We make ward and pharmacy equipment and sell it to hospitals from a catalogue. Porters and nurses lose hours carrying medicines and samples, so we want a self-driving delivery robot with two closed compartments and a touchscreen.

1. Each compartment carries 10 kg and takes a box 250 mm wide, 250 mm deep and 160 mm high.
2. A compartment opens only for the right person. With the power off, staff with a key can still open both.
3. At most 600 mm long and wide, 1,250 mm high and 60 kg empty.
4. It travels at 1.2 m/s and runs 9 hours on a charge.
5. It recharges within 5 hours on our existing wall dock: two contacts, centred 158 and 188 mm above the floor, which charge a 24 V battery at 6.5 A.
6. Fully loaded, it climbs ramps of 1:12, stands on them without power, and crosses thresholds up to 15 mm high.
7. An emergency stop is within reach of a standing person. With drive power cut, it halts from full speed within 0.8 m on the level.
8. It notices people, glass doors and descending stairs, and stops if it touches anything in front.
9. Beds must get past while it is being loaded.
10. A closing door presses with at most 40 N, and fingers can't reach its drive.
11. Empty, it doesn't tip when pushed with 60 N at a height of 1 m.
12. It is wiped daily with alcohol disinfectant. Half a litre spilled in a compartment stays there.
13. One person can push it away without power, and one technician can change the battery with hand tools.
14. We expect to sell 200 a year. It is a mid-priced product: cost matters, but reliability comes first.

We have a general machine shop, a sheet-metal shop and an assembly hall. Regular suppliers do casting, moulding and forming of plastics, printing, extrusion, welding, painting, plating, springs and circuit boards.

## Design

## What ramps, thresholds and stops ask

I allow 50 kg empty, so 70 kg loaded.

- **Ramp 1:12:** 70 × 9.81 × sin 4.8° = 57 N. On two 165 mm wheels that is 57 × 0.0825 / 2 = 2.4 N m each.
- **Power-off stop:** two 4 N m brakes give 2 × 4 / 0.0825 = 97 N. The robot slows at 97 / 70 = 1.39 m/s² and needs 1.2² / (2 × 1.39) = 0.52 m, plus the brakes' reaction time.
- **Energy:** 53 W for 9 h, three tenths of it driving, is 477 Wh. A 24 V, 20 Ah pack would hold 480 Wh and leave nothing for ageing, so the pack has 24 Ah, or 576 Wh. Seven groups of five 5 Ah cells, each 21 mm thick and 70 mm high, stand in about 154 × 110 mm, well inside the pack's 200 × 150 × 95 mm.

## Choices that shape the robot

| Question | Chosen | Rejected | Why it loses |
|---|---|---|---|
| Drive wheels | Midway, with four castors | At the rear | An axle 150 mm behind the middle makes the nose sweep a radius of about 407 mm; midway it is about 257 mm |
| Wheel suspension | Carriers sliding on upright posts | Swinging arms | With a 100 mm arm pivoted at axle height, 12 N m of motor torque shifts the tyre load by 120 N, out of 168 N |
| Doors | Curved leaves sliding round inside the body | Hinged doors or drawers | Over a 280 mm mouth a hinged leaf swings at least 280 mm into the corridor; a drawer comes out about as far |
| Compartment | One-piece moulded tub | Folded sheet box | Its seams need sealing and hold dirt |
| Covers | Vacuum formed | Injection moulded | 200 sets a year don't repay steel moulds half a metre across |

From the floor up come the running gear and battery, a slot for the lidar, the computer, two compartments and the head. The heavy parts sit low.

## Keeping two tyres and four castors on the floor

Each wheel is a gearless hub motor, rated 6 N m with a 12 N m peak. The ramp takes 2.4 N m, and the 4 N m brake holds it 1.7 times over.

Each carrier runs on two 12 mm posts, with two ball bushes on each, and travels 10 mm up and down. Four springs give 63 N each and the drives weigh about 83 N, so the tyres bear 4 × 63 + 83 = 335 N. The brakes' 97 N then needs a friction of only 0.29.

The castors are sprung but preloaded to 260 N. Loaded, they carry about (687 − 335) / 4 = 88 N each, so they stand on their stops and the tall body doesn't sway on soft springs. The price is that tyre load doesn't rise with payload.

The fixed axle is 16 mm with a 10 mm bore for the motor lead. With the whole loaded weight on one tyre, 690 N acts 50 mm from the carrier's face. That gives about 115 MPa at the flatted section, against a yield of at least 305 MPa for C45. The notch at the flat's end and fatigue from threshold blows have to be worked out. Two 6003 bearings carry each hub.

## Doors that lock themselves and open by key

Each leaf spans 120° and turns 108°. Its edge then stands at 48°, clear of the mouth, which ends at 42°. It is bonded to two aluminium arcs, the lower leaf to its bottom arc through a thin web. Ball-bearing rollers on the arcs run in grooved acetal tracks.

A worm gear motor turns an 18-tooth pinion in a rack cut to 192 teeth per circle, a ratio of 10.7. At 60 rpm the door takes 3.2 s.

A leaf with its gear weighs under 1 kg. At a friction of 0.25 it needs about 10 × 0.25 × 0.206 = 0.5 N m, against 2.7 N m rated. Current is limited at 5 N m, which is 5 / 0.22 = 23 N at the door. The worm holds the door shut without power, so there is no separate latch.

For the key release, each motor sits on a sprung swing plate. A quarter turn at the rear pulls both plates back by cable. The pinions move 50 × sin 8° = 7 mm, the teeth mesh 4 mm deep, and the doors slide by hand.

The lower door is driven at its bottom edge and the upper at its top, so both motors lie outside the compartments.

## Tubs that hold a spill

Each tub is shut all round but for a 280 × 174 mm mouth. A 10 mm lip, round a floor of about 0.099 m², would hold back more than 0.9 litre on the level. Nose-first down a 1:12 ramp, the liquid runs forward and such a lip would hold only about 0.12 litre. So the lip is 20 mm high and holds about ½ × 20 × 240 × 260 mm = 0.62 litre there. The frame round the mouth is open over 184 mm, so that the same frame, turned over, fits the upper tub.

Polyethylene grows about 1.1 mm over this depth in 20 K. The tub is held at its back, so its front frame stands 3.4 mm clear of the lower door's web.

## Materials and processes

| Pieces | Material | Process and what it asks |
|---|---|---|
| Body and base shells, surround, cap, skirt | ABS, 3 mm | Vacuum forming; no undercuts, openings routed |
| Door leaves | PC-ABS, 3 mm | Vacuum forming |
| Tubs | HDPE, 4 mm | Rotational moulding; rounded edges |
| Bezels, sensor inserts, contact block, sill, shroud | PA12 | Powder printing; no tools for intricate shapes |
| Chassis | S235 steel, 4 mm | Laser cut, two bumper tabs bent, powder coated |
| Deck and storey plates, door arcs | 5052 aluminium | Laser cut, tapped |
| Frame posts | 6063 profile, 20 × 20 | Sawn, jig drilled |
| Carriers; hub shells and covers | 6061 aluminium | Milled; turned |
| Axles | C45 steel | Turned, milled, seats ground |
| Tracks, racks | Acetal | Laser blank, routed |
| Pinions | 6061 aluminium | Turned, hobbed |

Motors, brakes, bearings, castors, battery, computers, screen, sensors, contactors and the door lock are bought.

## Seeing, touching and stopping

The lidar looks through its slot. Depth cameras in the cap and base see people and low objects, three ultrasonic sensors find glass, and four floor sensors find stairs. These react too late for a 0.52 m stop, so near mapped stairs the computer makes it creep, slowly enough to stop before the front castors pass the edge; to be tested.

The skirt floats on rubber mounts as the front bumper. It presses two switches, then lands on the chassis tabs after about 3 mm, before the switches bottom. That can't cushion a person at full speed, so the lidar must be a dearer and larger safety scanner that stops it before contact, with the slot altered to suit. Pressure-sensitive strips across the front of base, doors and head must stop it too, at a force to be tested; room for those on the sliding doors is still to be found.

The stop button sits 985 mm up at the rear. It opens two contactors in series, which cut both wheels and both doors; the brakes then drop. The computers stay on.

## Leads, assembly and service

Motor leads leave through the axles; like the brake leads, they hang in clipped loops for the suspension's travel. The main trunk rises behind the compartments through 40 mm holes with grommets. Leads to the covers have service loops.

Assembly goes upward: carriers and drives on the chassis, then castors, battery tray and contact block, deck, floor, the two storeys with their doors and tubs, the head and the covers.

To change the battery, four screws free the base shells. Two more free the gate, and the pack slides forward off a blind-mate connector.

## Check against the brief

| Need | Verdict |
|---|---|
| 1. Load and box | Box met: mouth 280 × 174 mm, over 290 mm deep at the box's width. 10 kg to be load tested |
| 2. Access, key | Key release met, and a fingerprint reader is fitted. What force a shut door withstands isn't shown; the worm gear's holding torque must be asked of its maker and tested |
| 3. Size, mass | Size met: about 508 × 500 × 1,098 mm. Mass about 50 kg, to be weighed |
| 4. Speed, 9 h | Speed met at 139 rpm, except down ramps and near stairs. Running time to be tested; driving nonstop takes 73 W × 9 h = 657 Wh, more than the pack holds, so the buyer must confirm the three tenths. 20 Ah would leave no reserve for an ageing pack or for any extra power the scanner takes, so the pack holds 24 Ah when new and is replaced once it holds less than 477 / 24 = 20 Ah plus the scanner's share |
| 5. Recharge | Contacts met at 158 and 188 mm. The 20 Ah of a 9 h run take 20 Ah / (6.5 − 1.5 A used) = 4 h. From empty, 24 Ah take 4.8 h before the scanner's draw and the slow end of a charge are counted; to be tested, and past 5 h the computers must sleep at the dock |
| 6. Ramp, threshold | Ramp met. 15 mm to be tested, with a run-up only |
| 7. Stop | Button met: 985 mm up at the rear, about 0.5 m from a person in front. Distance 0.52 m plus reaction time; to be tested |
| 8. Sensing | Touch missed for objects that overhang the bumper, whose rim is 69 mm high in front; stairs missed at full speed. The rest to be tested on site |
| 9. Passing beds | Met wherever a bed has room beside 500 mm: doors stay inside the body |
| 10. Door | Steady force met at 23 N. First impact to be tested, and finger access with a probe |
| 11. Push | Sideways to be tested; about 80 N expected. Forward and backward missed: about 56 N if the castors are blocked |
| 12. Hygiene | Spill met on the level and, with about 0.62 litre held, down a 1:12 ramp; missed in a hard stop. Nearly empty, it brakes at 97 / 490 = 0.2 g, which leaves about ½ × 20 × 100 × 210 mm = 0.21 litre behind the lip, so a higher one has to be worked out and tested. Alcohol on stressed ABS, PC-ABS and acrylic to be tested |
| 13. Moving, battery | Met: one handle frees both brakes, and even up 1:12 a loaded push is 57 N plus rolling drag; hand tools free the 5 kg pack |
| 14. Cost | Not costed, which release needs; processes suit 200 a year. Reliability isn't shown: the lives of drives, castors and door gear are to be worked out and tested |

Weak spots, all still open:

- **Thresholds:** it can't creep over 15 mm. Two front castors at 88 N each need 176 × tan 60° = 305 N, more than the motors' 291 N peak. After a stop there the computer backs it off for a new run-up; the buyer must say whether every doorway leaves room. Stopped astride a threshold, it has only the gap between its castors for that; to be tested.
- **Downhill stops:** on 1:12 only 97 − 57 = 40 N is left, so a stop takes about 1.3 m. Down ramps the computer keeps it to 0.8 m/s: 0.8² / (2 × 40 / 70) = 0.56 m.
- **Leaning:** empty, the castors carry only about 155 N. With them turned inward, a sideways push of 155 × 78 / 985 = 12 N at the stop button starts it leaning, long before it tips. To steady it, castor places and tyre springs must be worked out together.
- **Tipping forward or backward:** castors turned inward stand 140 mm from the middle. The tyres leave the floor at a lean of 4°, which moves the centre of mass, about 360 mm up, back by 26 mm. If the castors are blocked, 490 × 0.114 / 1 = 56 N at 1 m then tips it. They must stand at least 15 mm further to front and rear, for 490 × 0.129 / 1 = 63 N, too little to spare until the mass and its centre are measured; a turning castor would then reach √(98² + 175²) + 57 = 258 mm from the middle, past the 250 mm covers, so they must also stand closer together. How the parts around them make room, and what that costs in sideways steadiness, has to be worked out.

The model that follows doesn't have the moved castors, the scanner, the touch strips or the higher lips yet:

- **Release waits for:** these four, the buyer's word on the run-up and the driving time, and the sums and tests named above.

design.py (build123d, millimetres) builds the pieces and their assembly, and ends with product, the parts list, where each made piece names the folder of its shop programs. Its other words: bodies: what moves as one, the first standing still; joins: how the copies of a body hold; joints: a tree, each at 0 in the pose drawn; stops: copies that meet at the end of a range; couples: gears, screws, belts and cables; rolls: how it runs on the floor; springs: their two ends; cables: drawn only; order: each copy with the way it comes from, and how far; show: about six seconds of the product at work; along: threaded on before the wire is fixed; carries: the load of its use; yearly: how many are made in a year; spec: the ratings, loads, sizes and flows of such a product; drives: what moves each axis; tools: tool points with their payload. Part 1 of 5:

FILE: design.py
"""Hospital delivery robot: a round base on two hub drives and four castors, two compartments behind sliding doors, a screen in the cap.
The front is -y. Azimuths count from the front toward +x."""
import functools
import math

from build123d import *


# ---- Covers
BASE_R = 250
WALL = 3  # of every formed cover
SEAM = 0.5
BOND = 0.1  # glue line
SKIRT_Z, SKIRT_EDGE_R, SKIRT_DRAFT = 48, 8, 1.2
SKIRT_TOP, SKIRT_SLOPE = 103, 7.5  # its upper edge at the sides, climbing to the rear
SKIRT_NOSE = 8  # its front half stands ahead of the covers by more than the bumper's gap and stroke
BASE_TOP, BASE_CURL_Z, BASE_CURL_R = 278, 271, 12
SONAR_Z, SONAR_W, SONAR_H, SONAR_ANGLES = 206, 50, 25, (-40, 0, 40)
STRIP_Z, STRIP_W, STRIP_H, STRIP_ANGLES, STRIP_SUNK = 180, 20, 146, (-58, 58), 1
SCOOP_Z, SCOOP_W, SCOOP_TILT = 230, 204, 16  # the bezel under the lidar slot
SCOOP_DIP, SCOOP_SETBACK = 10, 11  # its camera looks down, and sees the floor from 0.33 m on
SLOT_TOP = 299
BAND_Z, BAND_H = 302, 25
BODY_Z = 331.5
HEAD_TILT = 8
TAPER = [(290, 252), (331, 250), (405, 245), (520, 240), (700, 235), (960, 230), (1100, 228)]  # height, radius
SHOULDER = [(200, 0), (955, 0), (977, 0.8), (1000, 5), (1022, 12), (1060, 27), (1140, 59)]  # height at the sides, how far it draws in
SHOULDER_R, SHOULDER_TOP = 220, 1024
FLANK_FOOT, FLANK_CROWN, FLANK_EDGE = (398, 438), (886, 938), (63, 77)  # heights and azimuths of the raised flank's ramps
SURROUND_Z, SURROUND_ANGLE, SURROUND_R = 385, 56.5, 62  # outer edge of the surround
SILL_Z, OPENING_ANGLE, OPENING_R = 441, 48, 55
LIP_R, LIP_FADE = 226, (870, 950)
LAP_IN, LAP_OUT, LAP_TOP, LAP_BOND = 14, 24, 930, 0.2  # the strip behind the surround's seam
TRIM_VIEW = 45  # the edges of the surround are laid out as seen from this azimuth
SURROUND_EDGE = [((51, SURROUND_Z), SURROUND_R), ((43, 955), 50), ((180, 982), 0)]  # corner (across, height), radius
OPENING_EDGE = [((12, SILL_Z), OPENING_R), ((12, 993), 75), ((180, 1030), 0)]
CAP_TOP = 1075
CAP_ROWS = [(974, 225, 225, 2), (1000, 220, 220, 2), (1022, 213, 213, 2), (1036, 207, 206, 2.04), (1044, 200.5, 198, 2.14),
            (1050, 196.5, 192, 2.3), (1057, 193.5, 188.5, 2.38), (1066, 189, 184, 2.4), (1072.5, 183, 178, 2.4), (CAP_TOP, 172, 167, 2.4)]  # height, half width, half depth, fullness
ARCH_W, ARCH_TOP, ARCH_R = 336, 1009, 24
BROW_Y, BROW_END_Y, BROW_T = -191, -132, 4
EYE_Y, EYE_Z, EYE_W, EYE_H, EYE_TILT = -185, 1035, 82, 18, 24
LENS_D, LENS_PITCH = 14, 26
GLASS_W, GLASS_H, GLASS_R, GLASS_Y = 240, 165, 4, -12
READER_X, READER_Y, READER_D = 146, -18, 22
DOOR_R, DOOR_BACK, DOOR_Z, DOOR_SEAM_Z, DOOR_GAP, DOOR_TOP = 220, -110, 442, 686, 2, 997
DOME_Z, DOME_R = 953, 50
TAB_Y, BASE_TAB_Z, BODY_TAB_Z = 15, (135, 240), (470, 660, 850)
DOCK_W, DOCK_H, DOCK_Z, DOCK_R, DOCK_PLAY = 154, 120, 206, 10, 0.8  # contact block at the rear
STOP_Z, STOP_HOLE = 985, 16.2  # 16 mm panel hole of IEC 60947-5-1; the head stays inside the base's circle
VENT_W, VENT_PITCH = 4, 9
FAN_Z, SPEAKER_X, SPEAKER_Z, INLET_X, INLET_Z = 372, 55, 982, 118, 205

# ---- Running gear
WHEEL_D, WHEEL_W, WHEEL_X = 165, 45, 193
AXLE_Z = WHEEL_D / 2
CASTOR_X, CASTOR_Y, CASTOR_D, CASTOR_W, CASTOR_TREAD, CASTOR_TRAIL, CASTOR_H = 98, 160, 60, 55, 14, 20, 81
CASTOR_TRAVEL, CASTOR_BODY_D, CASTOR_FLANGE_D, CASTOR_FLANGE_T, CASTOR_PCD = 14, 31, 58, 4, 46  # its sprung housing
CASTOR_STEM_D, CASTOR_GUIDE, CASTOR_SPRING_Z, CASTOR_SPRING_L = 16, 40, 46, 67
CASTOR_WELL, WHEEL_WELL_X, WHEEL_WELL_W, WHEEL_WELL_L = 114, 166, 116, 172  # openings in the skirt's floor

# ---- Bumper and floor sensors, under the chassis
SKIRT_SCREW_X, SKIRT_SCREW_Y, MOUNT_D, MOUNT_H = 200, 104, 15, CASTOR_H - SKIRT_Z - WALL  # the skirt floats on rubber mounts and is the bumper
BUMPER_R, BUMPER_ANGLES, BUMPER_W, BUMPER_H, BUMPER_SCREW, PLUNGER_DROP, PLUNGER_R = 220, (-14, 14), 16, 24, 14, 19, 253.5
# In front of each switch a tab is bent down from the chassis. The plunger looks through it, and the skirt lands on it before the plunger bottoms.
FENDER_W, FENDER_ROOT, FENDER_BEND, FENDER_BEND_R, PLUNGER_PROUD = 72, 230, 60, 4, 2.5  # the plunger's stroke is 4
FENDER_CROWN, FENDER_NOTCH_W, FENDER_NOTCH_L, FENDER_CORNER_R, FENDER_RELIEF = 120, 10, 15, 2, 4  # its tip follows the skirt's curve
CLIFF_R, CLIFF_ANGLES, CLIFF_W, CLIFF_H, CLIFF_SCREW, CLIFF_HOLE = 218, (-55, 0, 55, 180), 20, 18, 15, 24
GUARD_LEADS = [(138, -118), (0, 182)]  # where their leads come up

# ---- Fittings of the covers
PLAY, FLANGE_T = 0.2, 2  # round a bonded insert, and its flange behind the cover
SCOOP_EYE = 30  # the lenses' height on the bezel's face
CAMERA_W, CAMERA_H, CAMERA_T, CAMERA_EAR_X, CAMERA_BOSS_H = 78, 20, 20, 46, 6
WINDOW_T, WINDOW_SUNK, WINDOW_HOLE, EYE_BACK = 1.5, 1, 12, 7.5
SONAR_BACK, SONAR_EAR_X, HORN_D, HORN_PITCH = 236, 30, 16, 24
MESH_Y, MESH_T = 248, 0.5
TAB_H, TAB_FRONT = 24, 22
CONTACT_Z, CONTACT_H, CONTACT_R, CONTACT_ANGLE, CONTACT_SCREW_ANGLE, CONTACT_NUT_R = (158, 188), 18, 247, 12.5, 9, 240
CONTACT_STUD_L, CONTACT_POST_L, CONTACT_POST_HOLE, LOCK_WASHER_T = 20, 8, 10, 0.9  # each lead's lug is clamped on a self-clinching stud in its strip, metal to metal
LUG_T, LUG_NECK, LUG_L, LUG_AXIS = 0.8, 7.8, 18.3, 2
PANEL_Y, PANEL_Z, PANEL_W, PANEL_H, PANEL_T, PANEL_X, PANEL_ROW = 216, 232, 140, 60, 2, 54, 14  # well of the controls at the rear
PANEL_HOLES = (19.3, 12.3, 12.3, 16.3)  # for the M19 switch, the M12 breaker, the M12 brake release and the GX16 socket
GRIP_L, GRIP_W, GRIP_T, GRIP_Z = 70, 12, 8, 25  # the release's T-grip has 24 of room above and below, and 23 behind, for gloved fingers
DISPLAY_W, DISPLAY_H, DISPLAY_T, ACTIVE_W, ACTIVE_H = 229, 149, 6, 217, 136  # 10.1 inch module, 16:10

# ---- Hub drive, along its axle outward from the tyre's middle
AXLE_END, AXLE_BORE, SHANK_D, BEARING_BORE, COLLAR_D, STATOR_FIT_D = -80, 10, 16, 17, 22, 20
SEAT_D, END_FLOAT = BEARING_BORE - 0.03, 0.2  # the inner rings slide on, and retaining compound fixes them without preload
STATOR_SEAT_D = STATOR_FIT_D + 0.05  # ground, for a press fit
BEARING_D, BEARING_W, BEARING_RELIEF_D, INNER_BEARING, OUTER_BEARING = 35, 10, 30, -26.5, 14.5  # 6003
BEARING_SEAT_D = BEARING_D - 0.02  # N7, as the outer rings turn
COLLAR_END, SHANK_FLAT, STATOR_FLAT, LEAD_SLOT_W = 1, 6.5, 9, 8  # the flats count from the axis
RIM_D, RIM_START, RIM_END, MAGNET_D, MAGNET_T, STACK_START, STACK_END = 136, -18.5, 19.5, 120, 5, -12, 10
BOSS_D, BOSS_END, LEDGE_D = 50, 28, 112
COVER_T, COVER_BOSS_D, COVER_BOSS_END, NOSE_D, NOSE_AF, NOSE_END, NOSE_BORE, COVER_PCD = 4, 44, -30, 26, 22, -41, 18, 128
BRAKE_D, BRAKE_START, BRAKE_END, BRAKE_PCD = 87, -50, -31, 76
LEVER_W, LEVER_L, LEVER_T, LEVER_RING_D, LEVER_SWING, ABUTMENT_X, ABUTMENT_H, BOWDEN_R, BOWDEN_D = 10, 78, 3, 80, 17.5, 28, 72, 66, 4  # its hand release
ENCODER_HOLE, ENCODER_HOLE_R, ENCODER_HOLE_ANGLE = 8, 25, 25  # through the stator's web
LEAD_IN = 0.5

# ---- Suspension
# Each carrier slides by itself on two upright posts, so neither the other wheel nor the pull of motor and brake changes its tyre's load.
TRAVEL, GUIDE_Y, GUIDE_D = 10, 64, 12  # up and down; the posts are h6 shafting
BUSH_D, BUSH_L, BUSH_GAP, BUSH_FLOAT, SPACER_D, SPACER_WALL = 21, 30, 20, 0.5, 20, 2  # two linear ball bushes LM12UU on each post, in an H7 bore
CARRIER_T, CARRIER_HIGH, CARRIER_R, CARRIER_EDGE_R, TONGUE_END, TONGUE_LOW, TOWER_W, TOWER_H, TOWER_HOLE = 26, 47, 7, 2, 40, -6, 28, 86, 14
CARRIER_X = WHEEL_X + BRAKE_START - CARRIER_T / 2
CLAMP_L, CLAMP_W, CLAMP_T, CLAMP_SCREW_X = 46, 25, 8, 15
BUFFER_D, BUFFER_TIP_D, BUFFER_H, BUFFER_STUD, CUSHION_D, CUSHION_BORE, CUSHION_H = 20, 17, 10, 10, 22, 11.5, 6  # the cushion is stretched over its post
# 63 N each as fitted: 335 N on the tyres, which bear the brakes' 97 N down to a friction of 0.3; the rest of the empty weight keeps the castors down
SPRING_D, SPRING_WIRE, SPRING_COILS, SPRING_FREE = 24, 2.8, 14.5, 91
SPRING_SEAT_T, SPRING_SEAT_H, SPIGOT_D, SEAT_BORE, SEAT_PILOT_D, SEAT_PILOT_L = 2, 6, 17.8, 13, BUSH_D + 0.05, 3  # pressed into a tower, it shuts the bushes in

# ---- Frame
PLATE_T, SHEET_T, BEND_R = 4, 3, 3
CHASSIS_R, CHASSIS_TOP = 243, CASTOR_H + PLATE_T
BAYS = [(80, 170, -48, 48), (163, 219, -86, 86), (210, 224, -30, 30)]  # room for a drive: from x, to x, from y, to y
DECK_R, DECK_FRONT, DECK_TOP, DECK_NOTCH_W, DECK_NOTCH_Y = 242, 228, BASE_TOP - WALL, 90, -205
DECK_Z = DECK_TOP - PLATE_T
LINER_R, LINER_FRONT, LINER_SCREW_X, LINER_SCREW_Y = 243, 232.5, 188, 120
FLOOR_Z = BAND_Z + BAND_H
FLOOR_TOP = FLOOR_Z + PLATE_T
PILLAR_D, PILLAR_X, PILLAR_Y, SLOT_PILLARS = 16, 168, 142, [(-150, -60), (150, -60), (-90, 150), (90, 150)]
DOCK_PILLAR_X, DOCK_PILLAR_Y, SLEEVE_D, DOCK_SPACER_WALL, DOCK_SPACER_L = 84, 218, 22, 2.5, 55  # they carry the contact block
RAIL_X, RAIL_T, RAIL_W, RAIL_TOP, RAIL_SCREW_PITCH, EAR_R = 231, 10, 20, 870, 10, 241
TRUNK_Y, TRUNK_HOLE, TRUNK_D, TRUNK_WALL, TRUNK_L = 155, 40, 54, 2, FLOOR_Z - DECK_TOP - 0.5
ROOF_SCREW_R, LAMP_R, LAMP_W, LAMP_H, LAMP_LEAD_R, LAMP_LEAD_ANGLE, LAMP_HOLE = 200, 216, 6, 12, 203, 125, 10
POST_W, POST_SLOT, POST_LIP, POST_SLOT_DEPTH, POST_CORE = 20, 6.2, 1.6, 6.5, 4.2  # 20 x 20 profile, slot 6
SIDE_POST_X, REAR_POST_X, REAR_POST_Y = 173, 60, 150
CLEAT_W, CLEAT_T, CLEAT_HOLE, BOLT_DROP = 20, 4, 12, 12  # beams and cleats are bolted through the posts, this far under their plate
BEAM_L, BEAM_T, BEAM_H, BEAM_SCREW_X = 362, 10, 25, (100, 145)
RIB_X, TOP_RIB_X, RIB_T, RIB_FRONT, RIB_BACK, RIB_SCREW_Y = 80, 68, 8, -160, 130, (-150, -35, 120)
SHELF_R, SILL_TOP = 212, 412
SHELF_Z, TOP_Z = DOOR_SEAM_Z - PLATE_T / 2, 2 * DOOR_SEAM_Z - SILL_TOP
ROOM_W, ROOM_BACK, ROOM_FRONT_R, ROOM_H, ROOM_LIFT, ROOM_WALL = 320, 139, 210, 212, 30, 4  # a liner's outside
ROOM_R, ROOM_CHEEK_R, ROOM_EDGE_R, ROOM_NUT_Z, ROOM_NUT_D = 40, 15, 10, 170, 7
BEAD_X, BEAD_Y, BEAD_L, BEAD_R, BEAD_H = 50, -35, 260, 30, 3  # keep its floor and roof flat
MOUTH_W, MOUTH_H, MOUTH_R, ROOM_LIP = 280, 184, 15, 20  # the lip holds back half a litre even down a 1:12 ramp
FASCIA_R, FASCIA_ANGLE, FASCIA_H = 178, 46, 44
FRAME_W, FRAME_H, FRAME_SCREW_X, FRAME_SCREW_Y = 260, 195, 40, 84
LEG_W, LEG_Y, LEG_ARCH_W, LEG_ARCH_H, LEG_SCREW_X = (120, 220), (-109, 87), (80, 160), 68, 97  # front, rear
TENON_X, TENON_W, TENON_L = 50, 10, 4  # of the front leg and the battery gate

# ---- Door drive
DOOR_TRAVEL = 108
TRACK_IN, TRACK_OUT, TRACK_T, TRACK_ANGLE, TRACK_SCREW_R, TRACK_SCREW_PITCH = 186, 214, 10, 100, 193.5, 38
GROOVE_R, GROOVE_W, GROOVE_DEPTH, GROOVE_ANGLE, ROLLER_ANGLE, DOOR_STOP_D = 206, 10.3, 8, 96.9, 40, 10.8
ARC_IN, ARC_T, ARC_ANGLE, ARC_LIFT, RACK_SCREW_ANGLES = 197, 6, 57, 1.2, (-52, -18, 18, 52)  # the float between the faced tracks; a full load takes 0.4 of it
MODULE, PRESSURE_ANGLE, RING_TEETH, RACK_GAPS, RACK_T, RACK_BACKLASH, RACK_ROOT_R = 2, 20, 192, 61, 8, 0.4, 1.05
PINION_TEETH, PINION_W, PINION_BORE, PINION_HUB_D, PINION_HUB_L, PINION_LIFT, SET_SCREW_Z = 18, 8, 6, 16, 19, 1, 6
SHROUD_AT, SHROUD_R, SHROUD_H, SHROUD_SCREW = (-5, 3.5), 27, 26, 34
PINION_R, PINION_ANGLE = MODULE * (RING_TEETH - PINION_TEETH) / 2, 29 * 360 / RING_TEETH
MOTOR_SHAFT, MOTOR_FLAT, MOTOR_HOLES = 6, 2.5, [(x, y) for x in (-25, 8) for y in (-9, 9)]  # 46 x 32 worm gearbox
SENSOR_R, SENSOR_ANGLES, SENSOR_OUT = 202, (-54, 162), 9
COUNTERBORE_D, COUNTERBORE_DEPTH = 6, 3.5

# ---- Hand release of the doors
# Each motor sits on a swing plate that a spring holds in mesh. A key at the rear pulls both plates back through Bowden cables, and the doors then slide by hand.
# The pivot lies on the line of the teeth's thrust when a door is forced open, so that forcing doesn't lift the pinion out.
PIVOT_OFFSET, SWING = 50, 8  # 7 mm at the pinion, whose teeth mesh 4 deep
EXIT_IN, EXIT_BACK, EXIT_D = 3.6, 9.5, 43  # unscrewed and moved so far, the drive lifts out with its pinion
SWING_OUTLINE, SWING_CORNER_R, SWING_STOP = [(10, 9), (-82, 9), (-82, -60), (-22, -60), (10, -14)], 6, (-72, -40)  # from the pivot
SWING_BUSH_D, SWING_FLANGE_D, SWING_FLANGE_T, SWING_TAB_W, SWING_TAB_H = 8, 14, 1.5, 16, 20
CABLE_X, CABLE_HOLE, CABLE_BEND_R, WIRE_D, ABUTMENT_L = 114, (94, 152), 32, 1.2, 61
MESH_SPRING_D, MESH_SPRING_WIRE, MESH_SPRING_COILS, MESH_SPRING_L, MESH_SPRING_FREE = 9, 1, 11, 25, 38  # 24 N, 1.4 times what a stalled door asks
ADJUSTER_THREAD, ADJUSTER_OUT, ADJUSTER_HEAD, ADJUSTER_NUT_H, CABLE_END_L = 18, 4, 8, 2.5, 8
LOCK_Y, LOCK_Z, LOCK_D, LOCK_FLATS, LOCK_L, LOCK_HEAD_D, LOCK_HOLE = 229, 714, 19, 16, 16, 23, 24  # cam lock cut-out 19.2 x 16.2
CRANK_R, CRANK_T, CRANK_SQUARE, CRANK_PIN_L, KEY_TURN, KEY_PAST = 12, 2, 6, 10, 90, 10  # it ends past centre, and stays there
LOCK_W, LOCK_H, LOCK_FOOT_Y, LOCK_LIP_Y, LOCK_SCREW_X, LOCK_SCREW_Y, LOCK_CABLE_Y = 32, 75, 185, 194, 10, 192, (200.5, 210)

# ---- Mouths
# A frame of solvent-welded sheet on each liner reaches from track to track: its ledges roof the door's gear, and its walls stand behind the rack and the arc.
# A sill behind the surround closes the gap under both mouths; the lower door hangs through its slit of 6 mm on a thin web.
# A liner is held by its back and grows forward when warm, so frame and walls stand well clear of web, rack and arc.
MOUTH_T, MOUTH_ANGLE, MOUTH_EDGES, MOUTH_GAP, MOUTH_SCREW_ANGLE, MOUTH_SCREW_Z, MOUTH_WASHER_T = 2.5, 61, (-109, 116), 1, 45, 70, 0.5
RACK_WALL_R, RACK_WALL_END, RACK_WALL_LIFT, ARC_WALL_R = 184, 46, 2.5, 191  # the rack's wall ends at the pinion, and lets the top track pass over it
JAMB_T, JAMB_R, JAMB_ANGLES, CHEEK_ANGLE = 1.5, 222, {"lower": 51, "upper": 55}, 50  # the shut door's edge stands in the jamb; the body is narrower at the upper one
WEB_T, WEB_H, WEB_PLAY, LEDGE_R, LEDGE_ANGLES, LEDGE_DROP, CHEEK_H = 1, 32, 1.5, 222.7, (-61.6, 53), 10, 30

# ---- Electrics
BATTERY_W, BATTERY_L, BATTERY_H, BATTERY_PLAY = 150, 200, 95, 0.5
PAD_W, PAD_L, PAD_T, PAD_SQUEEZED, PAD_Y = 100, 70, 5, 3.5, 45
TRAY_FOOT, TRAY_LIP_L, TRAY_LIP_H, TRAY_WINDOW, TRAY_SCREWS = 25, 60, 20, (64, 18), (50, 119)
GATE_Y, GATE_LAP = BATTERY_L / 2 + PAD_SQUEEZED, 18
TRAY_TOP = CHASSIS_TOP + BATTERY_H + BATTERY_PLAY + PAD_T + SHEET_T
DRIVER_Y, DRIVER_SCREWS, DRIVER_H = -48, (64, 30), 31
DRIVER_PLUGS = {"plus": (8, 36), "minus": (-8, 36), "battery": (24, 36), "bus": (42, 36), "rear guard": (-26, 36), "front guard": (20, -38),
                "left motor": (-45, -8), "right motor": (45, -8), "left brake": (-45, -34), "right brake": (45, -34)}
WHEEL_LEADS = {"motor": (6, (91, 0)), "brake": (3, (140, -30))}  # diameter, and where each reaches the deck
CLIP_DROP, CLIP_T, CLIP_W = 15, 1.2, 9.5
CONTACTOR_X, CONTACTOR_Y, CONTACTOR_SCREW, CONTACTOR_STUD, CONTACTOR_H = 42, 152, 23, 9, 58
SWITCH_DEPTH, BREAKER_DEPTH, BREAKER_TAB, RELEASE_DEPTH, RELEASE_H, RELEASE_STROKE = 32, 42, 9, 44, 28, 20
LIDAR_Y, LIDAR_W, LIDAR_H, LIDAR_HEAD_D, LIDAR_SCREW = -160, 56, 30, 40, 23
COMPUTER_Y, COMPUTER_L, COMPUTER_H, COMPUTER_SCREWS, COMPUTER_PLUG_Z, COMPUTER_PLUG_PITCH = -20, 110, 50, (78, 40), 22, 13.5
COMPUTER_PLUGS = ["supply", "head camera", "camera", "sonar", "screen", "driver", "lidar", "stop", "fan", "doors"]
HEAD_COMPUTER_SCREWS, HEAD_COMPUTER_H = (56, 35), 26
HEAD_PLUGS = {"left speaker": (-32, 34), "network": (-11, 34), "supply": (11, 34), "right speaker": (32, 34), "screen": (0, 0), "reader": (40, -30),
              "antenna 1": (-22, 10), "antenna 2": (22, 10), "antenna 3": (-40, -10)}
FOOT_T, PLUG_H, BATTERY_PLUG_Z, BATTERY_PLUGS = 3, 6, 65, {"plus": 8, "minus": -8, "logic": -22, "data": 22}
CONNECTOR_W, CONNECTOR_H, CONNECTOR_NOSE, CONNECTOR_BACK, CONNECTOR_SCREW, POLE_D, POLE_OUT = 60, 14, 11, 7, 38, 6, 8
SPEAKER_Y, SPEAKER_SCREW, FAN_Y, FAN_PITCH, FAN_BORE, FAN_T, FAN_FOOT_X = 165, 22.5, 211, 50, 57, 15, 20
ANTENNAS = [(-35, 122, 0), (35, 122, 0), (-150, GLASS_Y, 90)]
PCB_T, PCB_LIFT, PCB_MARGIN, PCB_CORNER = 1.6, 8, 5, 3
POWER_BOARD, POWER_BOARD_AT = (140, 84), (0, 54)
POWER_PLUGS = {"battery": (-50, 33), "socket": (-34, 33), "dock": (-12, 33), "switch": (14, 33), "coil 1": (33, 33), "coil 2": (49, 33), "drive": (57, 14), "release": (62, -19),
               "computer": (-40, -33), "screen": (-24, -33), "lidar": (-8, -33), "doors": (10, -33), "signals": (32, -33), "stop": (53, -33)}
DOOR_BOARD, DOOR_BOARD_AT = (110, 70), (122, 72)
DOOR_PLUGS = {"supply": (-36, 28), "upper motor": (-17, 28), "upper shut": (3, 28), "upper open": (18, 28), "lower open": (33, 28),
              "bus": (-34, -28), "lower motor": (-10, -28), "lower shut": (12, -28), "light": (33, -28)}

# ---- Threads
PITCH = {3: 0.5, 4: 0.7, 5: 0.8, 6: 1, 8: 1.25}
CLEAR = {3: 3.4, 4: 4.5, 5: 5.5, 6: 6.6, 8: 8.5, 10: 10.5}  # clearance holes
STUD = {3: 4}  # male ends of the standoffs
THREAD_DEPTH = {4: 12, 5: 16, 6: 15}  # of blind holes
SUNK_D = 2.24  # head of ISO 10642, in screw diameters
PILOT_D = 2.3  # for 2.9 tapping screws

LOW = (Align.CENTER, Align.CENTER, Align.MIN)
HIGH = (Align.CENTER, Align.CENTER, Align.MAX)
SIDES, HANDS = (-1, 1), ("left", "right")


def sin(angle):
    return math.sin(math.radians(angle))


def cos(angle):
    return math.cos(math.radians(angle))


def tan(angle):
    return math.tan(math.radians(angle))


def polar(radius, azimuth):
    return radius * sin(azimuth), -radius * cos(azimuth)


def corners(x, y):
    return [(i * x, j * y) for j in SIDES for i in SIDES]


def facing(azimuth):
    """The upright plane through the robot's axis that looks out along this azimuth."""
    return Plane.XZ.rotated((0, 0, azimuth))


def looking(y, z, tilt):
    """A plane in the robot's middle that looks forward and up."""
    return Plane((0, y, z), x_dir=(1, 0, 0), z_dir=(0, -cos(tilt), sin(tilt)))


def sloping(z, slope):
    """A plane through the robot's axis at z that climbs to the rear."""
    return Plane((0, 0, z), x_dir=(1, 0, 0), z_dir=(0, -sin(slope), cos(slope)))


HEAD = sloping(CAP_TOP, HEAD_TILT)
EYE = looking(EYE_Y, EYE_Z, EYE_TILT)
SCOOP = looking(-BASE_R, SCOOP_Z, SCOOP_TILT)


# ---------------------------------------------------------------- The sculpted skin
def ease(value, start, end):
    t = min(max((value - start) / (end - start), 0), 1)
    return t * t * (3 - 2 * t)


def curve(rows, x, column=1):
    """A smooth curve through rows (x, ...) that never overshoots them."""
    rates = [(b[column] - a[column]) / (b[0] - a[0]) for a, b in zip(rows, rows[1:])]
    slopes = [rates[0], *(2 * p * q / (p + q) if p * q > 0 else 0 for p, q in zip(rates, rates[1:])), rates[-1]]
    k = min(max(sum(row[0] <= x for row in rows) - 1, 0), len(rows) - 2)
    step = rows[k + 1][0] - rows[k][0]
    t = (x - rows[k][0]) / step
    return ((1 + 2 * t) * (1 - t) ** 2 * rows[k][column] + t * (1 - t) ** 2 * step * slopes[k]
            + t * t * (3 - 2 * t) * rows[k + 1][column] + t * t * (t - 1) * step * slopes[k + 1])


def column_radius(azimuth, z):
    """The tapering column; its shoulder leans with the head."""
    lean = cos(azimuth) * (1 if cos(azimuth) > 0 else ease(-cos(azimuth), -0.05, 0.3))  # no undercut behind the seam
    return curve(TAPER, z) - curve(SHOULDER, z + SHOULDER_R * lean * tan(HEAD_TILT))


def shell_point(azimuth, z):
    """The white body: the column with a raised flank on each side."""
    raised = ease(90 - abs(90 - azimuth % 180), *FLANK_EDGE) * ease(z, *FLANK_FOOT) * (1 - ease(z, *FLANK_CROWN))
    radius = column_radius(azimuth, z)
    return Vector(*polar(radius + (BASE_R - radius) * raised, azimuth), z)


def inside_u(azimuth, z, half_angle, floor, corner):
    """How far a place lies inside a U on the column."""
    across = corner - math.radians(half_angle - abs(azimuth)) * LIP_R
    up = corner - (z - floor)
    return corner - math.hypot(max(across, 0), max(up, 0)) - min(max(across, up), 0)


def surround_point(azimuth, z):
    """The surround: flush with the body at its outer edge, falling to a lip at the doors."""
    outer = max(inside_u(azimuth, z, SURROUND_ANGLE, SURROUND_Z, SURROUND_R), 0)
    inner = max(-inside_u(azimuth, z, OPENING_ANGLE, SILL_Z, OPENING_R), 0)
    radius = column_radius(azimuth, z)
    sunk = (radius - LIP_R) * ease(outer, 0, outer + inner) * (1 - ease(z, *LIP_FADE))
    return Vector(*polar(radius - sunk, azimuth), z)


def cap_point(azimuth, row):
    """The cap in the head's frame: round at the shoulder, a rounded square at the top."""
    height, wide, deep, full = (curve(CAP_RUN, row, k) for k in (1, 2, 3, 4))
    reach = (abs(sin(azimuth) / wide) ** full + abs(cos(azimuth) / deep) ** full) ** (-1 / full)
    x, y = polar(reach, azimuth)
    return Vector(x, y / cos(HEAD_TILT) + (height - CAP_TOP) * sin(HEAD_TILT), (height - CAP_TOP) * cos(HEAD_TILT))


CAP_RUN = [(sum(math.dist(a[:2], b[:2]) for a, b in zip(CAP_ROWS[:k], CAP_ROWS[1:])), *row) for k, row in enumerate(CAP_ROWS)]


def steps(*spans):
    """Stations from (start, end, count) spans."""
    return [a + (b - a) * k / n for a, b, n in spans for k in range(n)] + [spans[-1][1]]


def lofted(point, azimuths, rows, inset, closed=False):
    """The solid under a skin, `inset` below its surface; open sections are closed by their chord."""
    sections = []
    for row in rows:
        points = []
        for a in azimuths:
            normal = (point(a + 0.1, row) - point(a - 0.1, row)).cross(point(a, row + 0.1) - point(a, row - 0.1))
            points.append(point(a, row) - normal.normalized() * inset)
        if row in (rows[0], rows[-1]):
            level = sum(p.Z for p in points) / len(points)
            points = [Vector(p.X, p.Y, level) for p in points]
        if closed:
            sections.append(Wire([Edge.make_spline(points, periodic=True, parameters=list(range(len(points) + 1)))]))
            continue
        ways = [points[1] - points[0], *((b - a) / 2 for a, b in zip(points, points[2:])), points[-1] - points[-2]]
        span = (len(points) - 1) // PATCHES
        rim = [Edge.make_spline(points[k:k + span + 1], [ways[k], ways[k + span]], parameters=list(range(span + 1)), scale=False) for k in range(0, span * PATCHES, span)]
        sections.append(Wire([*rim, Edge.make_line(points[-1], points[0])]))
    return Solid.make_loft(sections)


PATCHES = 8
BODY_ROWS = steps((295, 375, 4), (375, 455, 10), (455, 500, 3), (500, 830, 11), (830, 870, 3), (870, 1020, 19), (1020, 1085, 5))
SURROUND_ROWS = steps((350, 510, 20), (510, 555, 3), (555, 855, 10), (855, 930, 5), (930, 1055, 12))


@functools.cache
def front_body(inset):
    return lofted(shell_point, steps((-96, 96, 64)), BODY_ROWS, inset)


@functools.cache
def rear_body(inset):
    return lofted(shell_point, steps((84, 276, 64)), BODY_ROWS, inset)


@functools.cache
def surround_body(inset):
    return lofted(surround_point, steps((-96, 96, 96)), SURROUND_ROWS, inset)


@functools.cache
def cap_body(inset):
    return lofted(cap_point, steps((180, 540, 48))[:-1], steps((-6, CAP_RUN[2][0], 9), (CAP_RUN[2][0], CAP_RUN[-1][0], 26)), inset, closed=True)


def trim_line(edge, side, grow=0.0):
    """One half of an edge of the surround, from beyond the middle to beyond the seam, as seen from its trim view."""
    (first, _), *_ = edge
    points = [(-190, first[1] - grow), *((u + grow, z - grow) for (u, z), _ in edge)]
    with BuildLine() as line:
        FilletPolyline([(side * u, z) for u, z in points], radius=[r for _, r in edge[:-1]])
    return line.wire()


def trim_prism(edge, side, grow=0.0):
    """All that lies inside and above that edge."""
    line = trim_line(edge, side, grow)
    start, end = line @ 0, line @ 1
    with BuildPart() as prism:
        with BuildSketch(facing(side * TRIM_VIEW)):
            with BuildLine():
                add(line)
                Polyline(end, (end.X, CAP_TOP + 20), (start.X, CAP_TOP + 20), start)
            make_face()
        extrude(amount=BASE_R + 10)
        split(bisect_by=Plane.YZ, keep=Keep.TOP if side > 0 else Keep.BOTTOM)
    return prism.part


def scoop_line():
    """The edge of the notch for the bezel, seen from the front."""
    half = [(SCOOP_W / 2 + 25, BASE_TOP + 5.5), (SCOOP_W / 2 - 26, BASE_TOP - 8), (30, SCOOP_Z)]
    with BuildLine() as line:
        FilletPolyline(*((-x, z) for x, z in half), *half[::-1], radius=70)
    return line.wire()


def scoop_outline():
    edge = scoop_line()
    with BuildSketch() as outline:
        with BuildLine():
            add(edge)
            Polyline(edge @ 1, *((end.X, end.Y + 10) for end in (edge @ 1, edge @ 0)), edge @ 0)
        make_face()
    return outline.sketch


def vents(x, z, count, length):
    with BuildSketch() as slots:
        with Locations((x, z)), GridLocations(VENT_PITCH, 0, count, 1):
            SlotOverall(length, VENT_W, rotation=90)
    return slots.sketch


def rear_openings():
    """Fan outlet, loudspeaker grilles and the holes for the stop button and the key, seen from the rear."""
    with BuildSketch() as openings:
        add(vents(0, FAN_Z, 7, 46))
        for side in SIDES:
            add(vents(side * SPEAKER_X, SPEAKER_Z, 6, 24))
        with Locations((0, STOP_Z)):
            Circle(STOP_HOLE / 2)
        with Locations((0, LOCK_Z)):
            Circle(LOCK_HOLE / 2)
    return openings.sketch


def dock_openings():
    """The contact block's window and the vents of the base, seen from the rear."""
    with BuildSketch() as openings:
        with Locations((0, DOCK_Z)):
            RectangleRounded(DOCK_W, DOCK_H, DOCK_R)
        for side in SIDES:
            add(vents(side * INLET_X, INLET_Z, 5, 60))
    return openings.sketch


def tab_screws(heights):
    """Where the cover screws sit on the rear shells; their z points outward."""
    x = math.sqrt(BASE_R ** 2 - TAB_Y ** 2) - 0.2
    return [Location((side * x, TAB_Y, z), (0, side * 90, 0)) for side in SIDES for z in heights]


def sunk_holes(places, d, depth):
    with Locations(*places):
        CounterSinkHole(CLEAR[d] / 2, SUNK_D * d / 2, depth, 90)


# ---------------------------------------------------------------- Formed covers
def make_front_shell():
    with BuildPart() as shell:
        add(front_body(0))
        split(bisect_by=Plane.XZ.offset(SEAM / 2))
        split(bisect_by=Plane.XY.offset(BODY_Z))
        for side in SIDES:
            add(trim_prism(SURROUND_EDGE, side), mode=Mode.SUBTRACT)
        add(front_body(WALL), mode=Mode.SUBTRACT)
    return shell.part


def make_surround():
    with BuildPart() as surround:
        add(surround_body(0))
        split(bisect_by=Plane.XZ.offset(SEAM / 2))
        add(trim_prism(SURROUND_EDGE, -1, -SEAM) + trim_prism(SURROUND_EDGE, 1, -SEAM), mode=Mode.INTERSECT)
        for side in SIDES:
            add(trim_prism(OPENING_EDGE, side), mode=Mode.SUBTRACT)
        add(surround_body(WALL), mode=Mode.SUBTRACT)
    return surround.part


def make_lap_strip():
    """Bonded behind the front shell's edge, it makes the ledge that the surround is bonded on."""
    with BuildPart() as strip:
        add(surround_body(WALL + LAP_BOND))
        split(bisect_by=Plane.XZ)
        split(bisect_by=Plane.XY.offset(LAP_TOP), keep=Keep.BOTTOM)
        add(trim_prism(SURROUND_EDGE, -1, LAP_OUT) + trim_prism(SURROUND_EDGE, 1, LAP_OUT), mode=Mode.INTERSECT)
        for side in SIDES:
            add(trim_prism(SURROUND_EDGE, side, -LAP_IN), mode=Mode.SUBTRACT)
        add(surround_body(2 * WALL + LAP_BOND), mode=Mode.SUBTRACT)
    return strip.part


def make_rear_shell():
    with BuildPart() as shell:
        add(rear_body(0))
        split(bisect_by=facing(180).offset(SEAM / 2))
        split(bisect_by=Plane.XY.offset(BODY_Z))
        split(bisect_by=sloping(SHOULDER_TOP, HEAD_TILT), keep=Keep.BOTTOM)
        add(rear_body(WALL), mode=Mode.SUBTRACT)
        with BuildSketch(facing(180)):
            add(rear_openings())
        extrude(amount=BASE_R + 10, mode=Mode.SUBTRACT)
        sunk_holes(tab_screws(BODY_TAB_Z), 3, 2 * WALL)
    return shell.part


def arch_outline():
    with BuildSketch() as arch:
        with Locations((0, ARCH_TOP)):
            RectangleRounded(ARCH_W, 160, ARCH_R, align=(Align.CENTER, Align.MAX))
    return arch.sketch


def cap_openings():
    with BuildSketch() as openings:
        with Locations((0, GLASS_Y)):
            RectangleRounded(GLASS_W + 2 * SEAM, GLASS_H + 2 * SEAM, GLASS_R + SEAM)
        with Locations((READER_X, READER_Y)):
            Circle(READER_D / 2 + 0.15)
    return openings.sketch


def in_head(plane):
    """A plane of the robot in the head's frame."""
    return Plane(HEAD.location.inverse() * plane.location)


def make_cap():
    with BuildPart() as cap:
        add(cap_body(0))
        split(bisect_by=Plane.XY.offset((CAP_ROWS[0][0] - CAP_TOP) * cos(HEAD_TILT)))
        add(cap_body(WALL), mode=Mode.SUBTRACT)
        with BuildSketch(in_head(Plane.XZ)):
            add(arch_outline())
        extrude(amount=BASE_R, mode=Mode.SUBTRACT)
        with BuildSketch(in_head(EYE)):
            SlotOverall(EYE_W, EYE_H)
        extrude(amount=12, both=True, mode=Mode.SUBTRACT)
        with BuildSketch():
            add(cap_openings())
        extrude(amount=2 * WALL, both=True, mode=Mode.SUBTRACT)
    return cap.part


def door_body(inset, low):
    """The solid that the doors' skin encloses as they turn."""
    with BuildPart() as body:
        with BuildSketch(Plane.XZ):
            with BuildLine():
                dome = CenterArc((DOOR_R - DOME_R, DOME_Z), DOME_R - inset, 0, 90)
                Polyline(dome @ 1, (0, (dome @ 1).Y), (0, low), (DOOR_R - inset, low), dome @ 0)
            make_face()
        revolve(axis=Axis.Z)
    return body.part


def door_leaf(low, high):
    with BuildPart() as leaf:
        add(door_body(0, low))
        add(door_body(WALL, low), mode=Mode.SUBTRACT)
        split(bisect_by=Plane.XZ.offset(-DOOR_BACK))
        split(bisect_by=Plane.XY.offset(high), keep=Keep.BOTTOM)
    return leaf.part


def make_lower_door():
    return door_leaf(DOOR_Z, DOOR_SEAM_Z - DOOR_GAP / 2)


def make_upper_door():
    return door_leaf(DOOR_SEAM_Z + DOOR_GAP / 2, DOOR_TOP)


def base_body(inset):
    """The drum of the base, with its curled upper rim."""
    with BuildPart() as body:
        Cylinder(BASE_R - inset, BASE_CURL_Z + BASE_CURL_R - inset, align=LOW)
        fillet(body.edges().sort_by(Axis.Z)[-1], BASE_CURL_R - inset)
    return body.part


def base_half(azimuth):
    with BuildPart() as half:
        add(base_body(0))
        add(base_body(WALL), mode=Mode.SUBTRACT)
        split(bisect_by=Plane.XY.offset(BASE_TOP), keep=Keep.BOTTOM)
        split(bisect_by=sloping(SKIRT_TOP + SEAM, SKIRT_SLOPE))
        split(bisect_by=facing(azimuth).offset(SEAM / 2))
    return half.part


def make_front_base_shell():
    with BuildPart() as shell:
        add(base_half(0))
        with BuildSketch(facing(0)):
            add(scoop_outline())
        extrude(amount=BASE_R + 10, mode=Mode.SUBTRACT)
        with BuildSketch(*[facing(a) for a in SONAR_ANGLES]), Locations((0, SONAR_Z)):
            SlotOverall(SONAR_W, SONAR_H)
        extrude(amount=BASE_R + 10, mode=Mode.SUBTRACT)
        with BuildSketch(*[facing(a) for a in STRIP_ANGLES]), Locations((0, STRIP_Z)):
            SlotOverall(STRIP_H, STRIP_W, rotation=90)
        extrude(amount=BASE_R + 10, mode=Mode.SUBTRACT)
    return shell.part


def make_rear_base_shell():
    with BuildPart() as shell:
        add(base_half(180))
        with BuildSketch(facing(180)):
            add(dock_openings())
        extrude(amount=BASE_R + 10, mode=Mode.SUBTRACT)
        sunk_holes(tab_screws(BASE_TAB_Z), 3, 2 * WALL)
    return shell.part


def skirt_body(inset):
    high = SKIRT_TOP + BASE_R * tan(SKIRT_SLOPE) + 10
    radius = [BASE_R - inset + (z - SKIRT_TOP) * tan(SKIRT_DRAFT) for z in (SKIRT_Z + inset, high)]
    with BuildPart() as body:
        with Locations((0, 0, SKIRT_Z + inset)):
            Cone(*radius, high - SKIRT_Z - inset, align=LOW)
        fillet(body.edges().sort_by(Axis.Z)[0], SKIRT_EDGE_R - inset)
        split(bisect_by=Plane.XZ, keep=Keep.BOTTOM)
        extrude(body.faces().sort_by(Axis.Y)[0], SKIRT_NOSE / 2)
        mirror(about=Plane.XZ.offset(SKIRT_NOSE / 2))
    return body.part


def skirt_wells():
    with BuildSketch() as wells:
        with Locations(*corners(CASTOR_X, CASTOR_Y)):
            Circle(CASTOR_WELL / 2)
        with GridLocations(2 * WHEEL_WELL_X, 0, 2, 1):
            RectangleRounded(WHEEL_WELL_W, WHEEL_WELL_L, 12)
    return wells.sketch


def make_skirt():
    with BuildPart() as skirt:
        add(skirt_body(0))
        add(skirt_body(WALL), mode=Mode.SUBTRACT)
        split(bisect_by=sloping(SKIRT_TOP, SKIRT_SLOPE), keep=Keep.BOTTOM)
        with BuildSketch(Plane.XY.offset(SKIRT_Z)):
            add(skirt_wells())
            with Locations(*corners(SKIRT_SCREW_X, SKIRT_SCREW_Y)):
                Circle(CLEAR[4] / 2)
            with Locations(*(polar(CLIFF_R, a) for a in CLIFF_ANGLES)):
                Circle(CLIFF_HOLE / 2)
        extrude(amount=2 * WALL, mode=Mode.SUBTRACT)
    return skirt.part


def behind_brow(inset):
    """All that lies behind the brow's curved face."""
    half, rise = ARCH_W / 2 + 4, BROW_END_Y - BROW_Y
    radius = (half ** 2 + rise ** 2) / (2 * rise)
    with BuildPart() as body:
        with BuildSketch(Plane.XY.offset(DOME_Z)):
            with Locations((0, BROW_Y + radius)):
                Circle(radius - inset)
            with Locations((0, BROW_END_Y + BROW_T + inset)):
                Rectangle(2 * (half + inset), 2 * rise, align=(Align.CENTER, Align.MAX), mode=Mode.INTERSECT)
        extrude(amount=ARCH_TOP + 9 + inset - DOME_Z)
    return body.part


def make_brow():
    """The matt band between the upper door and the cap's arch; its upper edge follows the cap, to be bonded."""
    with BuildPart() as brow:
        add(behind_brow(0))
        add(door_body(-DOOR_GAP, DOOR_Z), mode=Mode.SUBTRACT)
        add(HEAD.location * cap_body(WALL + BOND), mode=Mode.INTERSECT)
        add(behind_brow(BROW_T) & HEAD.location * cap_body(WALL + FLANGE_T), mode=Mode.SUBTRACT)
    return brow.part


# ---------------------------------------------------------------- Printed fittings
def bores(places, d, depth):
    with Locations(*places):
        Cylinder(d / 2, depth, align=HIGH, mode=Mode.SUBTRACT)


def threads(places, size, depth=None):
    """Blind tapped holes against each place's z, with room under the tap."""
    depth = depth or THREAD_DEPTH[size]
    bores(places, size, depth)
    bores(places, size - PITCH[size], depth + 3 * PITCH[size])


def drum_patch(outline, outer, inner):
    """The wall between two radii that lies behind an outline, seen from the front."""
    with BuildPart() as patch:
        with BuildSketch(Plane.XZ):
            add(outline)
        extrude(amount=outer + 1)
        Cylinder(outer, BASE_TOP, rotation=(0, 0, 90), mode=Mode.INTERSECT)
        Cylinder(inner, BASE_TOP, rotation=(0, 0, 90), mode=Mode.SUBTRACT)
    return patch.part


def sector(inner, outer, half_angle):
    """A piece of a ring, even about the front."""
    with BuildSketch() as ring:
        with BuildLine():
            rims = [CenterArc((0, 0), radius, -90 - half_angle, 2 * half_angle) for radius in (inner, outer)]
            Line(rims[0] @ 0, rims[1] @ 0)
            Line(rims[0] @ 1, rims[1] @ 1)
        make_face()
    return ring.sketch


def oval(length, width, rotation=0):
    with BuildSketch() as outline:
        SlotOverall(length, width, rotation=rotation)
    return outline.sketch


def rounded(width, height, radius):
    with BuildSketch() as outline:
        RectangleRounded(width, height, radius)
    return outline.sketch


def camera_seat(back, reach=0):
    """Lens holes, and two bosses from `reach` ahead of the plane that the camera's face lies on."""
    with Locations(back * Pos(0, 0, -CAMERA_BOSS_H)), GridLocations(2 * CAMERA_EAR_X, 0, 2, 1):
        Cylinder(4, CAMERA_BOSS_H + reach, align=LOW)
        Cylinder(PILOT_D / 2, CAMERA_BOSS_H + 2.5, align=LOW, mode=Mode.SUBTRACT)
    with Locations(back), GridLocations(LENS_PITCH, 0, 3, 1):
        Cylinder(LENS_D / 2, 2 * EYE_BACK + reach, align=LOW, mode=Mode.SUBTRACT)


SCOOP_CAMERA = SCOOP.location * Pos(0, SCOOP_EYE) * Rot(SCOOP_TILT + SCOOP_DIP, 0, 0) * Pos(0, 0, -SCOOP_SETBACK)
EYE_CAMERA = Pos(0, 0, -EYE_BACK)


def scooped(inset, grow=None, low=0, high=BASE_TOP):
    """The drum less the scoop; with `grow`, only what lies behind the notch."""
    with BuildPart() as body:
        add(base_body(inset))
        split(bisect_by=SCOOP.offset(-inset), keep=Keep.BOTTOM)
        with Locations((0, 0, low)):
            Box(3 * BASE_R, 3 * BASE_R, high - low, align=LOW, mode=Mode.INTERSECT)
        if grow:
            with BuildSketch(facing(0)):
                add(scoop_outline())
                offset(amount=grow, kind=Kind.INTERSECTION)
            extrude(amount=BASE_R + 10, mode=Mode.INTERSECT)
    return body.part


def make_bezel():
    with BuildPart() as bezel:
        add(scooped(0, -PLAY))
        add(scooped(WALL + BOND, 6, high=DECK_Z - 1))
        add(scooped(WALL + FLANGE_T), mode=Mode.SUBTRACT)
        add(scooped(WALL, low=DECK_Z - 1), mode=Mode.SUBTRACT)
        camera_seat(SCOOP_CAMERA, SCOOP_SETBACK - WALL)
    return bezel.part

def make_eye_bezel():
    with BuildPart() as bezel:
        with BuildSketch(EYE_CAMERA):
            SlotOverall(2 * CAMERA_EAR_X + 14, EYE_H + 7)
        extrude(amount=EYE_BACK)
        add(in_head(EYE).location.inverse() * cap_body(WALL + BOND), mode=Mode.INTERSECT)
        with BuildSketch():
            SlotOverall(EYE_W - 2 * PLAY, EYE_H - 2 * PLAY)
        extrude(amount=-WINDOW_SUNK - WINDOW_T - BOND, mode=Mode.SUBTRACT)
        with BuildSketch(EYE_CAMERA):
            SlotOverall(EYE_W - 2 * PLAY, EYE_H - 2 * PLAY)
        extrude(amount=EYE_BACK - WINDOW_SUNK - WINDOW_T - BOND)
        camera_seat(EYE_CAMERA)
    return bezel.part


def make_eye_window():
    return plate(oval(EYE_W - 4 * PLAY, EYE_H - 4 * PLAY), WINDOW_T, [(WINDOW_HOLE, [(0, 0), *pair(LENS_PITCH)])])


def make_sonar_insert():
    with BuildPart() as insert:
        add(drum_patch(oval(2 * SONAR_EAR_X + 10, SONAR_H + 4), BASE_R - WALL - BOND, SONAR_BACK))
        split(bisect_by=Plane.XZ.offset(SONAR_BACK))
        with BuildSketch(Plane.XZ.offset(SONAR_BACK)):
            SlotOverall(SONAR_W - 2 * PLAY, SONAR_H - 2 * PLAY)
        extrude(amount=MESH_Y - SONAR_BACK)
        with BuildSketch(Plane.XZ):
            with GridLocations(HORN_PITCH, 0, 2, 1):
                Circle(HORN_D / 2 + PLAY)
            with GridLocations(2 * SONAR_EAR_X, 0, 2, 1):
                Circle(PILOT_D / 2)
        extrude(amount=BASE_R, mode=Mode.SUBTRACT)
    return insert.part


def make_sonar_mesh():
    """An open weave that sound passes."""
    return plate(oval(SONAR_W - 2 * PLAY, SONAR_H - 2 * PLAY), MESH_T)


def make_side_strip():
    back = BASE_R - WALL - FLANGE_T
    with BuildPart() as strip:
        add(drum_patch(oval(STRIP_H - 2 * PLAY, STRIP_W - 2 * PLAY, 90), BASE_R - STRIP_SUNK, back))
        add(drum_patch(oval(STRIP_H + 10, STRIP_W + 10, 90), BASE_R - WALL - BOND, back))
    return strip.part


def make_shell_tab():
    """Bonded into a front shell; the rear shell laps over it, and one screw draws both to the frame."""
    with BuildPart() as tab:
        for radius, start, end in ((BASE_R - WALL - BOND, -TAB_FRONT, 0), (BASE_R - WALL, 0, TAB_Y + RAIL_W / 2)):
            with BuildSketch():
                Circle(radius)
                with Locations((RAIL_X + RAIL_T / 2, start)):
                    Rectangle(2 * RAIL_T, end - start, align=Align.MIN, mode=Mode.INTERSECT)
            extrude(amount=TAB_H / 2, both=True)
        bores([Location((BASE_R, TAB_Y, 0), (0, 90, 0))], CLEAR[3], 2 * RAIL_T)
    return tab.part


def contact_screws(radius, z=0):
    return [facing(side * CONTACT_SCREW_ANGLE).location * Pos(0, z, radius) for side in SIDES]


CONTACT_STUD = facing(0).location * Pos(0, 0, CONTACT_R + SHEET_T)
PANEL_PLACES = [(PANEL_X, PANEL_ROW), (-PANEL_X, 0), (0, 0), (PANEL_X, -PANEL_ROW)]


def make_contact_block():
    """It stays on the frame with all its leads, sleeved over two pillars; the rear base shell comes off over it."""
    back, flange, panel = BASE_R - 2 * WALL, BASE_R - WALL - DOCK_PLAY, Plane.XZ.offset(PANEL_Y).location * Pos(0, PANEL_Z - DOCK_Z)
    pillars = [(side * DOCK_PILLAR_X, -DOCK_PILLAR_Y) for side in SIDES]
    with BuildPart() as block:
        add(drum_patch(Pos(0, PANEL_Z - DOCK_Z) * rounded(PANEL_W + 2 * WALL, PANEL_H + 2 * WALL, 8 + WALL), back + 1, PANEL_Y - 2 * PANEL_T))
        split(bisect_by=Plane.XZ.offset(PANEL_Y - PANEL_T))
        add(drum_patch(rounded(DOCK_W - 2 * DOCK_PLAY, DOCK_H - 2 * DOCK_PLAY, DOCK_R - DOCK_PLAY), BASE_R, back))
        add(drum_patch(rounded(DOCK_W + 12, DOCK_H + 12, DOCK_R + 6), flange, back))
        with BuildSketch():
            with Locations(*pillars):
                Rectangle(SLEEVE_D - 4, BASE_R - DOCK_PILLAR_Y, align=(Align.CENTER, Align.MAX))
            Circle(back + 1, mode=Mode.INTERSECT)
        extrude(amount=DOCK_H / 2 - DOCK_R, both=True)
        with Locations(*((x, y, CHASSIS_TOP + DOCK_SPACER_L - DOCK_Z) for x, y in pillars)):
            Cylinder(SLEEVE_D / 2, DECK_Z - CHASSIS_TOP - DOCK_SPACER_L - DOCK_PLAY, align=LOW)
            Cylinder(PILLAR_D / 2 + PLAY, DECK_Z - CHASSIS_TOP, align=LOW, mode=Mode.SUBTRACT)
        with BuildSketch(panel):
            RectangleRounded(PANEL_W, PANEL_H, 8)
        extrude(amount=BASE_R - PANEL_Y, mode=Mode.SUBTRACT)
        for place, hole in zip(PANEL_PLACES, PANEL_HOLES):
            bores([panel * Pos(place)], hole, 3 * PANEL_T)
        for z in CONTACT_Z:
            with BuildSketch(Plane.XY.offset(z - DOCK_Z)):
                add(sector(CONTACT_R, BASE_R + 1, CONTACT_ANGLE + 0.1))
            extrude(amount=CONTACT_H / 2 + 0.3, both=True, mode=Mode.SUBTRACT)
            with Locations(*contact_screws(CONTACT_NUT_R, z - DOCK_Z)):
                Cylinder(5, back + 1 - CONTACT_NUT_R, align=LOW)
            bores(contact_screws(BASE_R, z - DOCK_Z), CLEAR[3], BASE_R - CONTACT_NUT_R)
            bores([Pos(0, 0, z - DOCK_Z) * CONTACT_STUD], CONTACT_POST_HOLE, BASE_R - CONTACT_NUT_R)
    return block.part


def make_contact():
    with BuildPart() as contact:
        with BuildSketch():
            add(sector(CONTACT_R, CONTACT_R + SHEET_T, CONTACT_ANGLE))
        extrude(amount=CONTACT_H / 2, both=True)
        sunk_holes(contact_screws(CONTACT_R + SHEET_T), 3, 2 * SHEET_T)
        bores([CONTACT_STUD], 4, 2 * SHEET_T)
    return contact.part


# ---------------------------------------------------------------- Plates
def plate(outline, thickness, holes=(), tapped=None):
    """A flat piece with cut holes, given as (diameter, places), and tapped ones, given by size."""
    with BuildPart() as flat:
        with BuildSketch():
            add(outline)
            for d, places in (*holes, *(tapped or {}).items()):
                with Locations(*places):
                    Circle(d / 2, mode=Mode.SUBTRACT)
        extrude(amount=thickness)
    return flat.part


def disc(radius, front=None):
    with BuildSketch() as outline:
        Circle(radius)
        if front:
            split(bisect_by=Plane.XZ.offset(front), keep=Keep.BOTTOM)
    return outline.sketch


def around(x, y, places):
    return [(x + a, y + b) for a, b in places]


def mirrored(places):
    return [(-x, y) for x, y in places]


def pair(x):
    return [(-x, 0), (x, 0)]


def plan(frames, places):
    """Where places of these frames lie, seen from above."""
    return [tuple((frame * Pos(place)).position)[:2] for frame in frames for place in places]


def hanging(radius, azimuth):
    """A place under the chassis whose x points outward and whose z points down."""
    return Plane((*polar(radius, azimuth), CASTOR_H), x_dir=(*polar(1, azimuth), 0), z_dir=(0, 0, -1)).location


def board_holes(size):
    return corners(size[0] / 2 - PCB_MARGIN, size[1] / 2 - PCB_MARGIN)
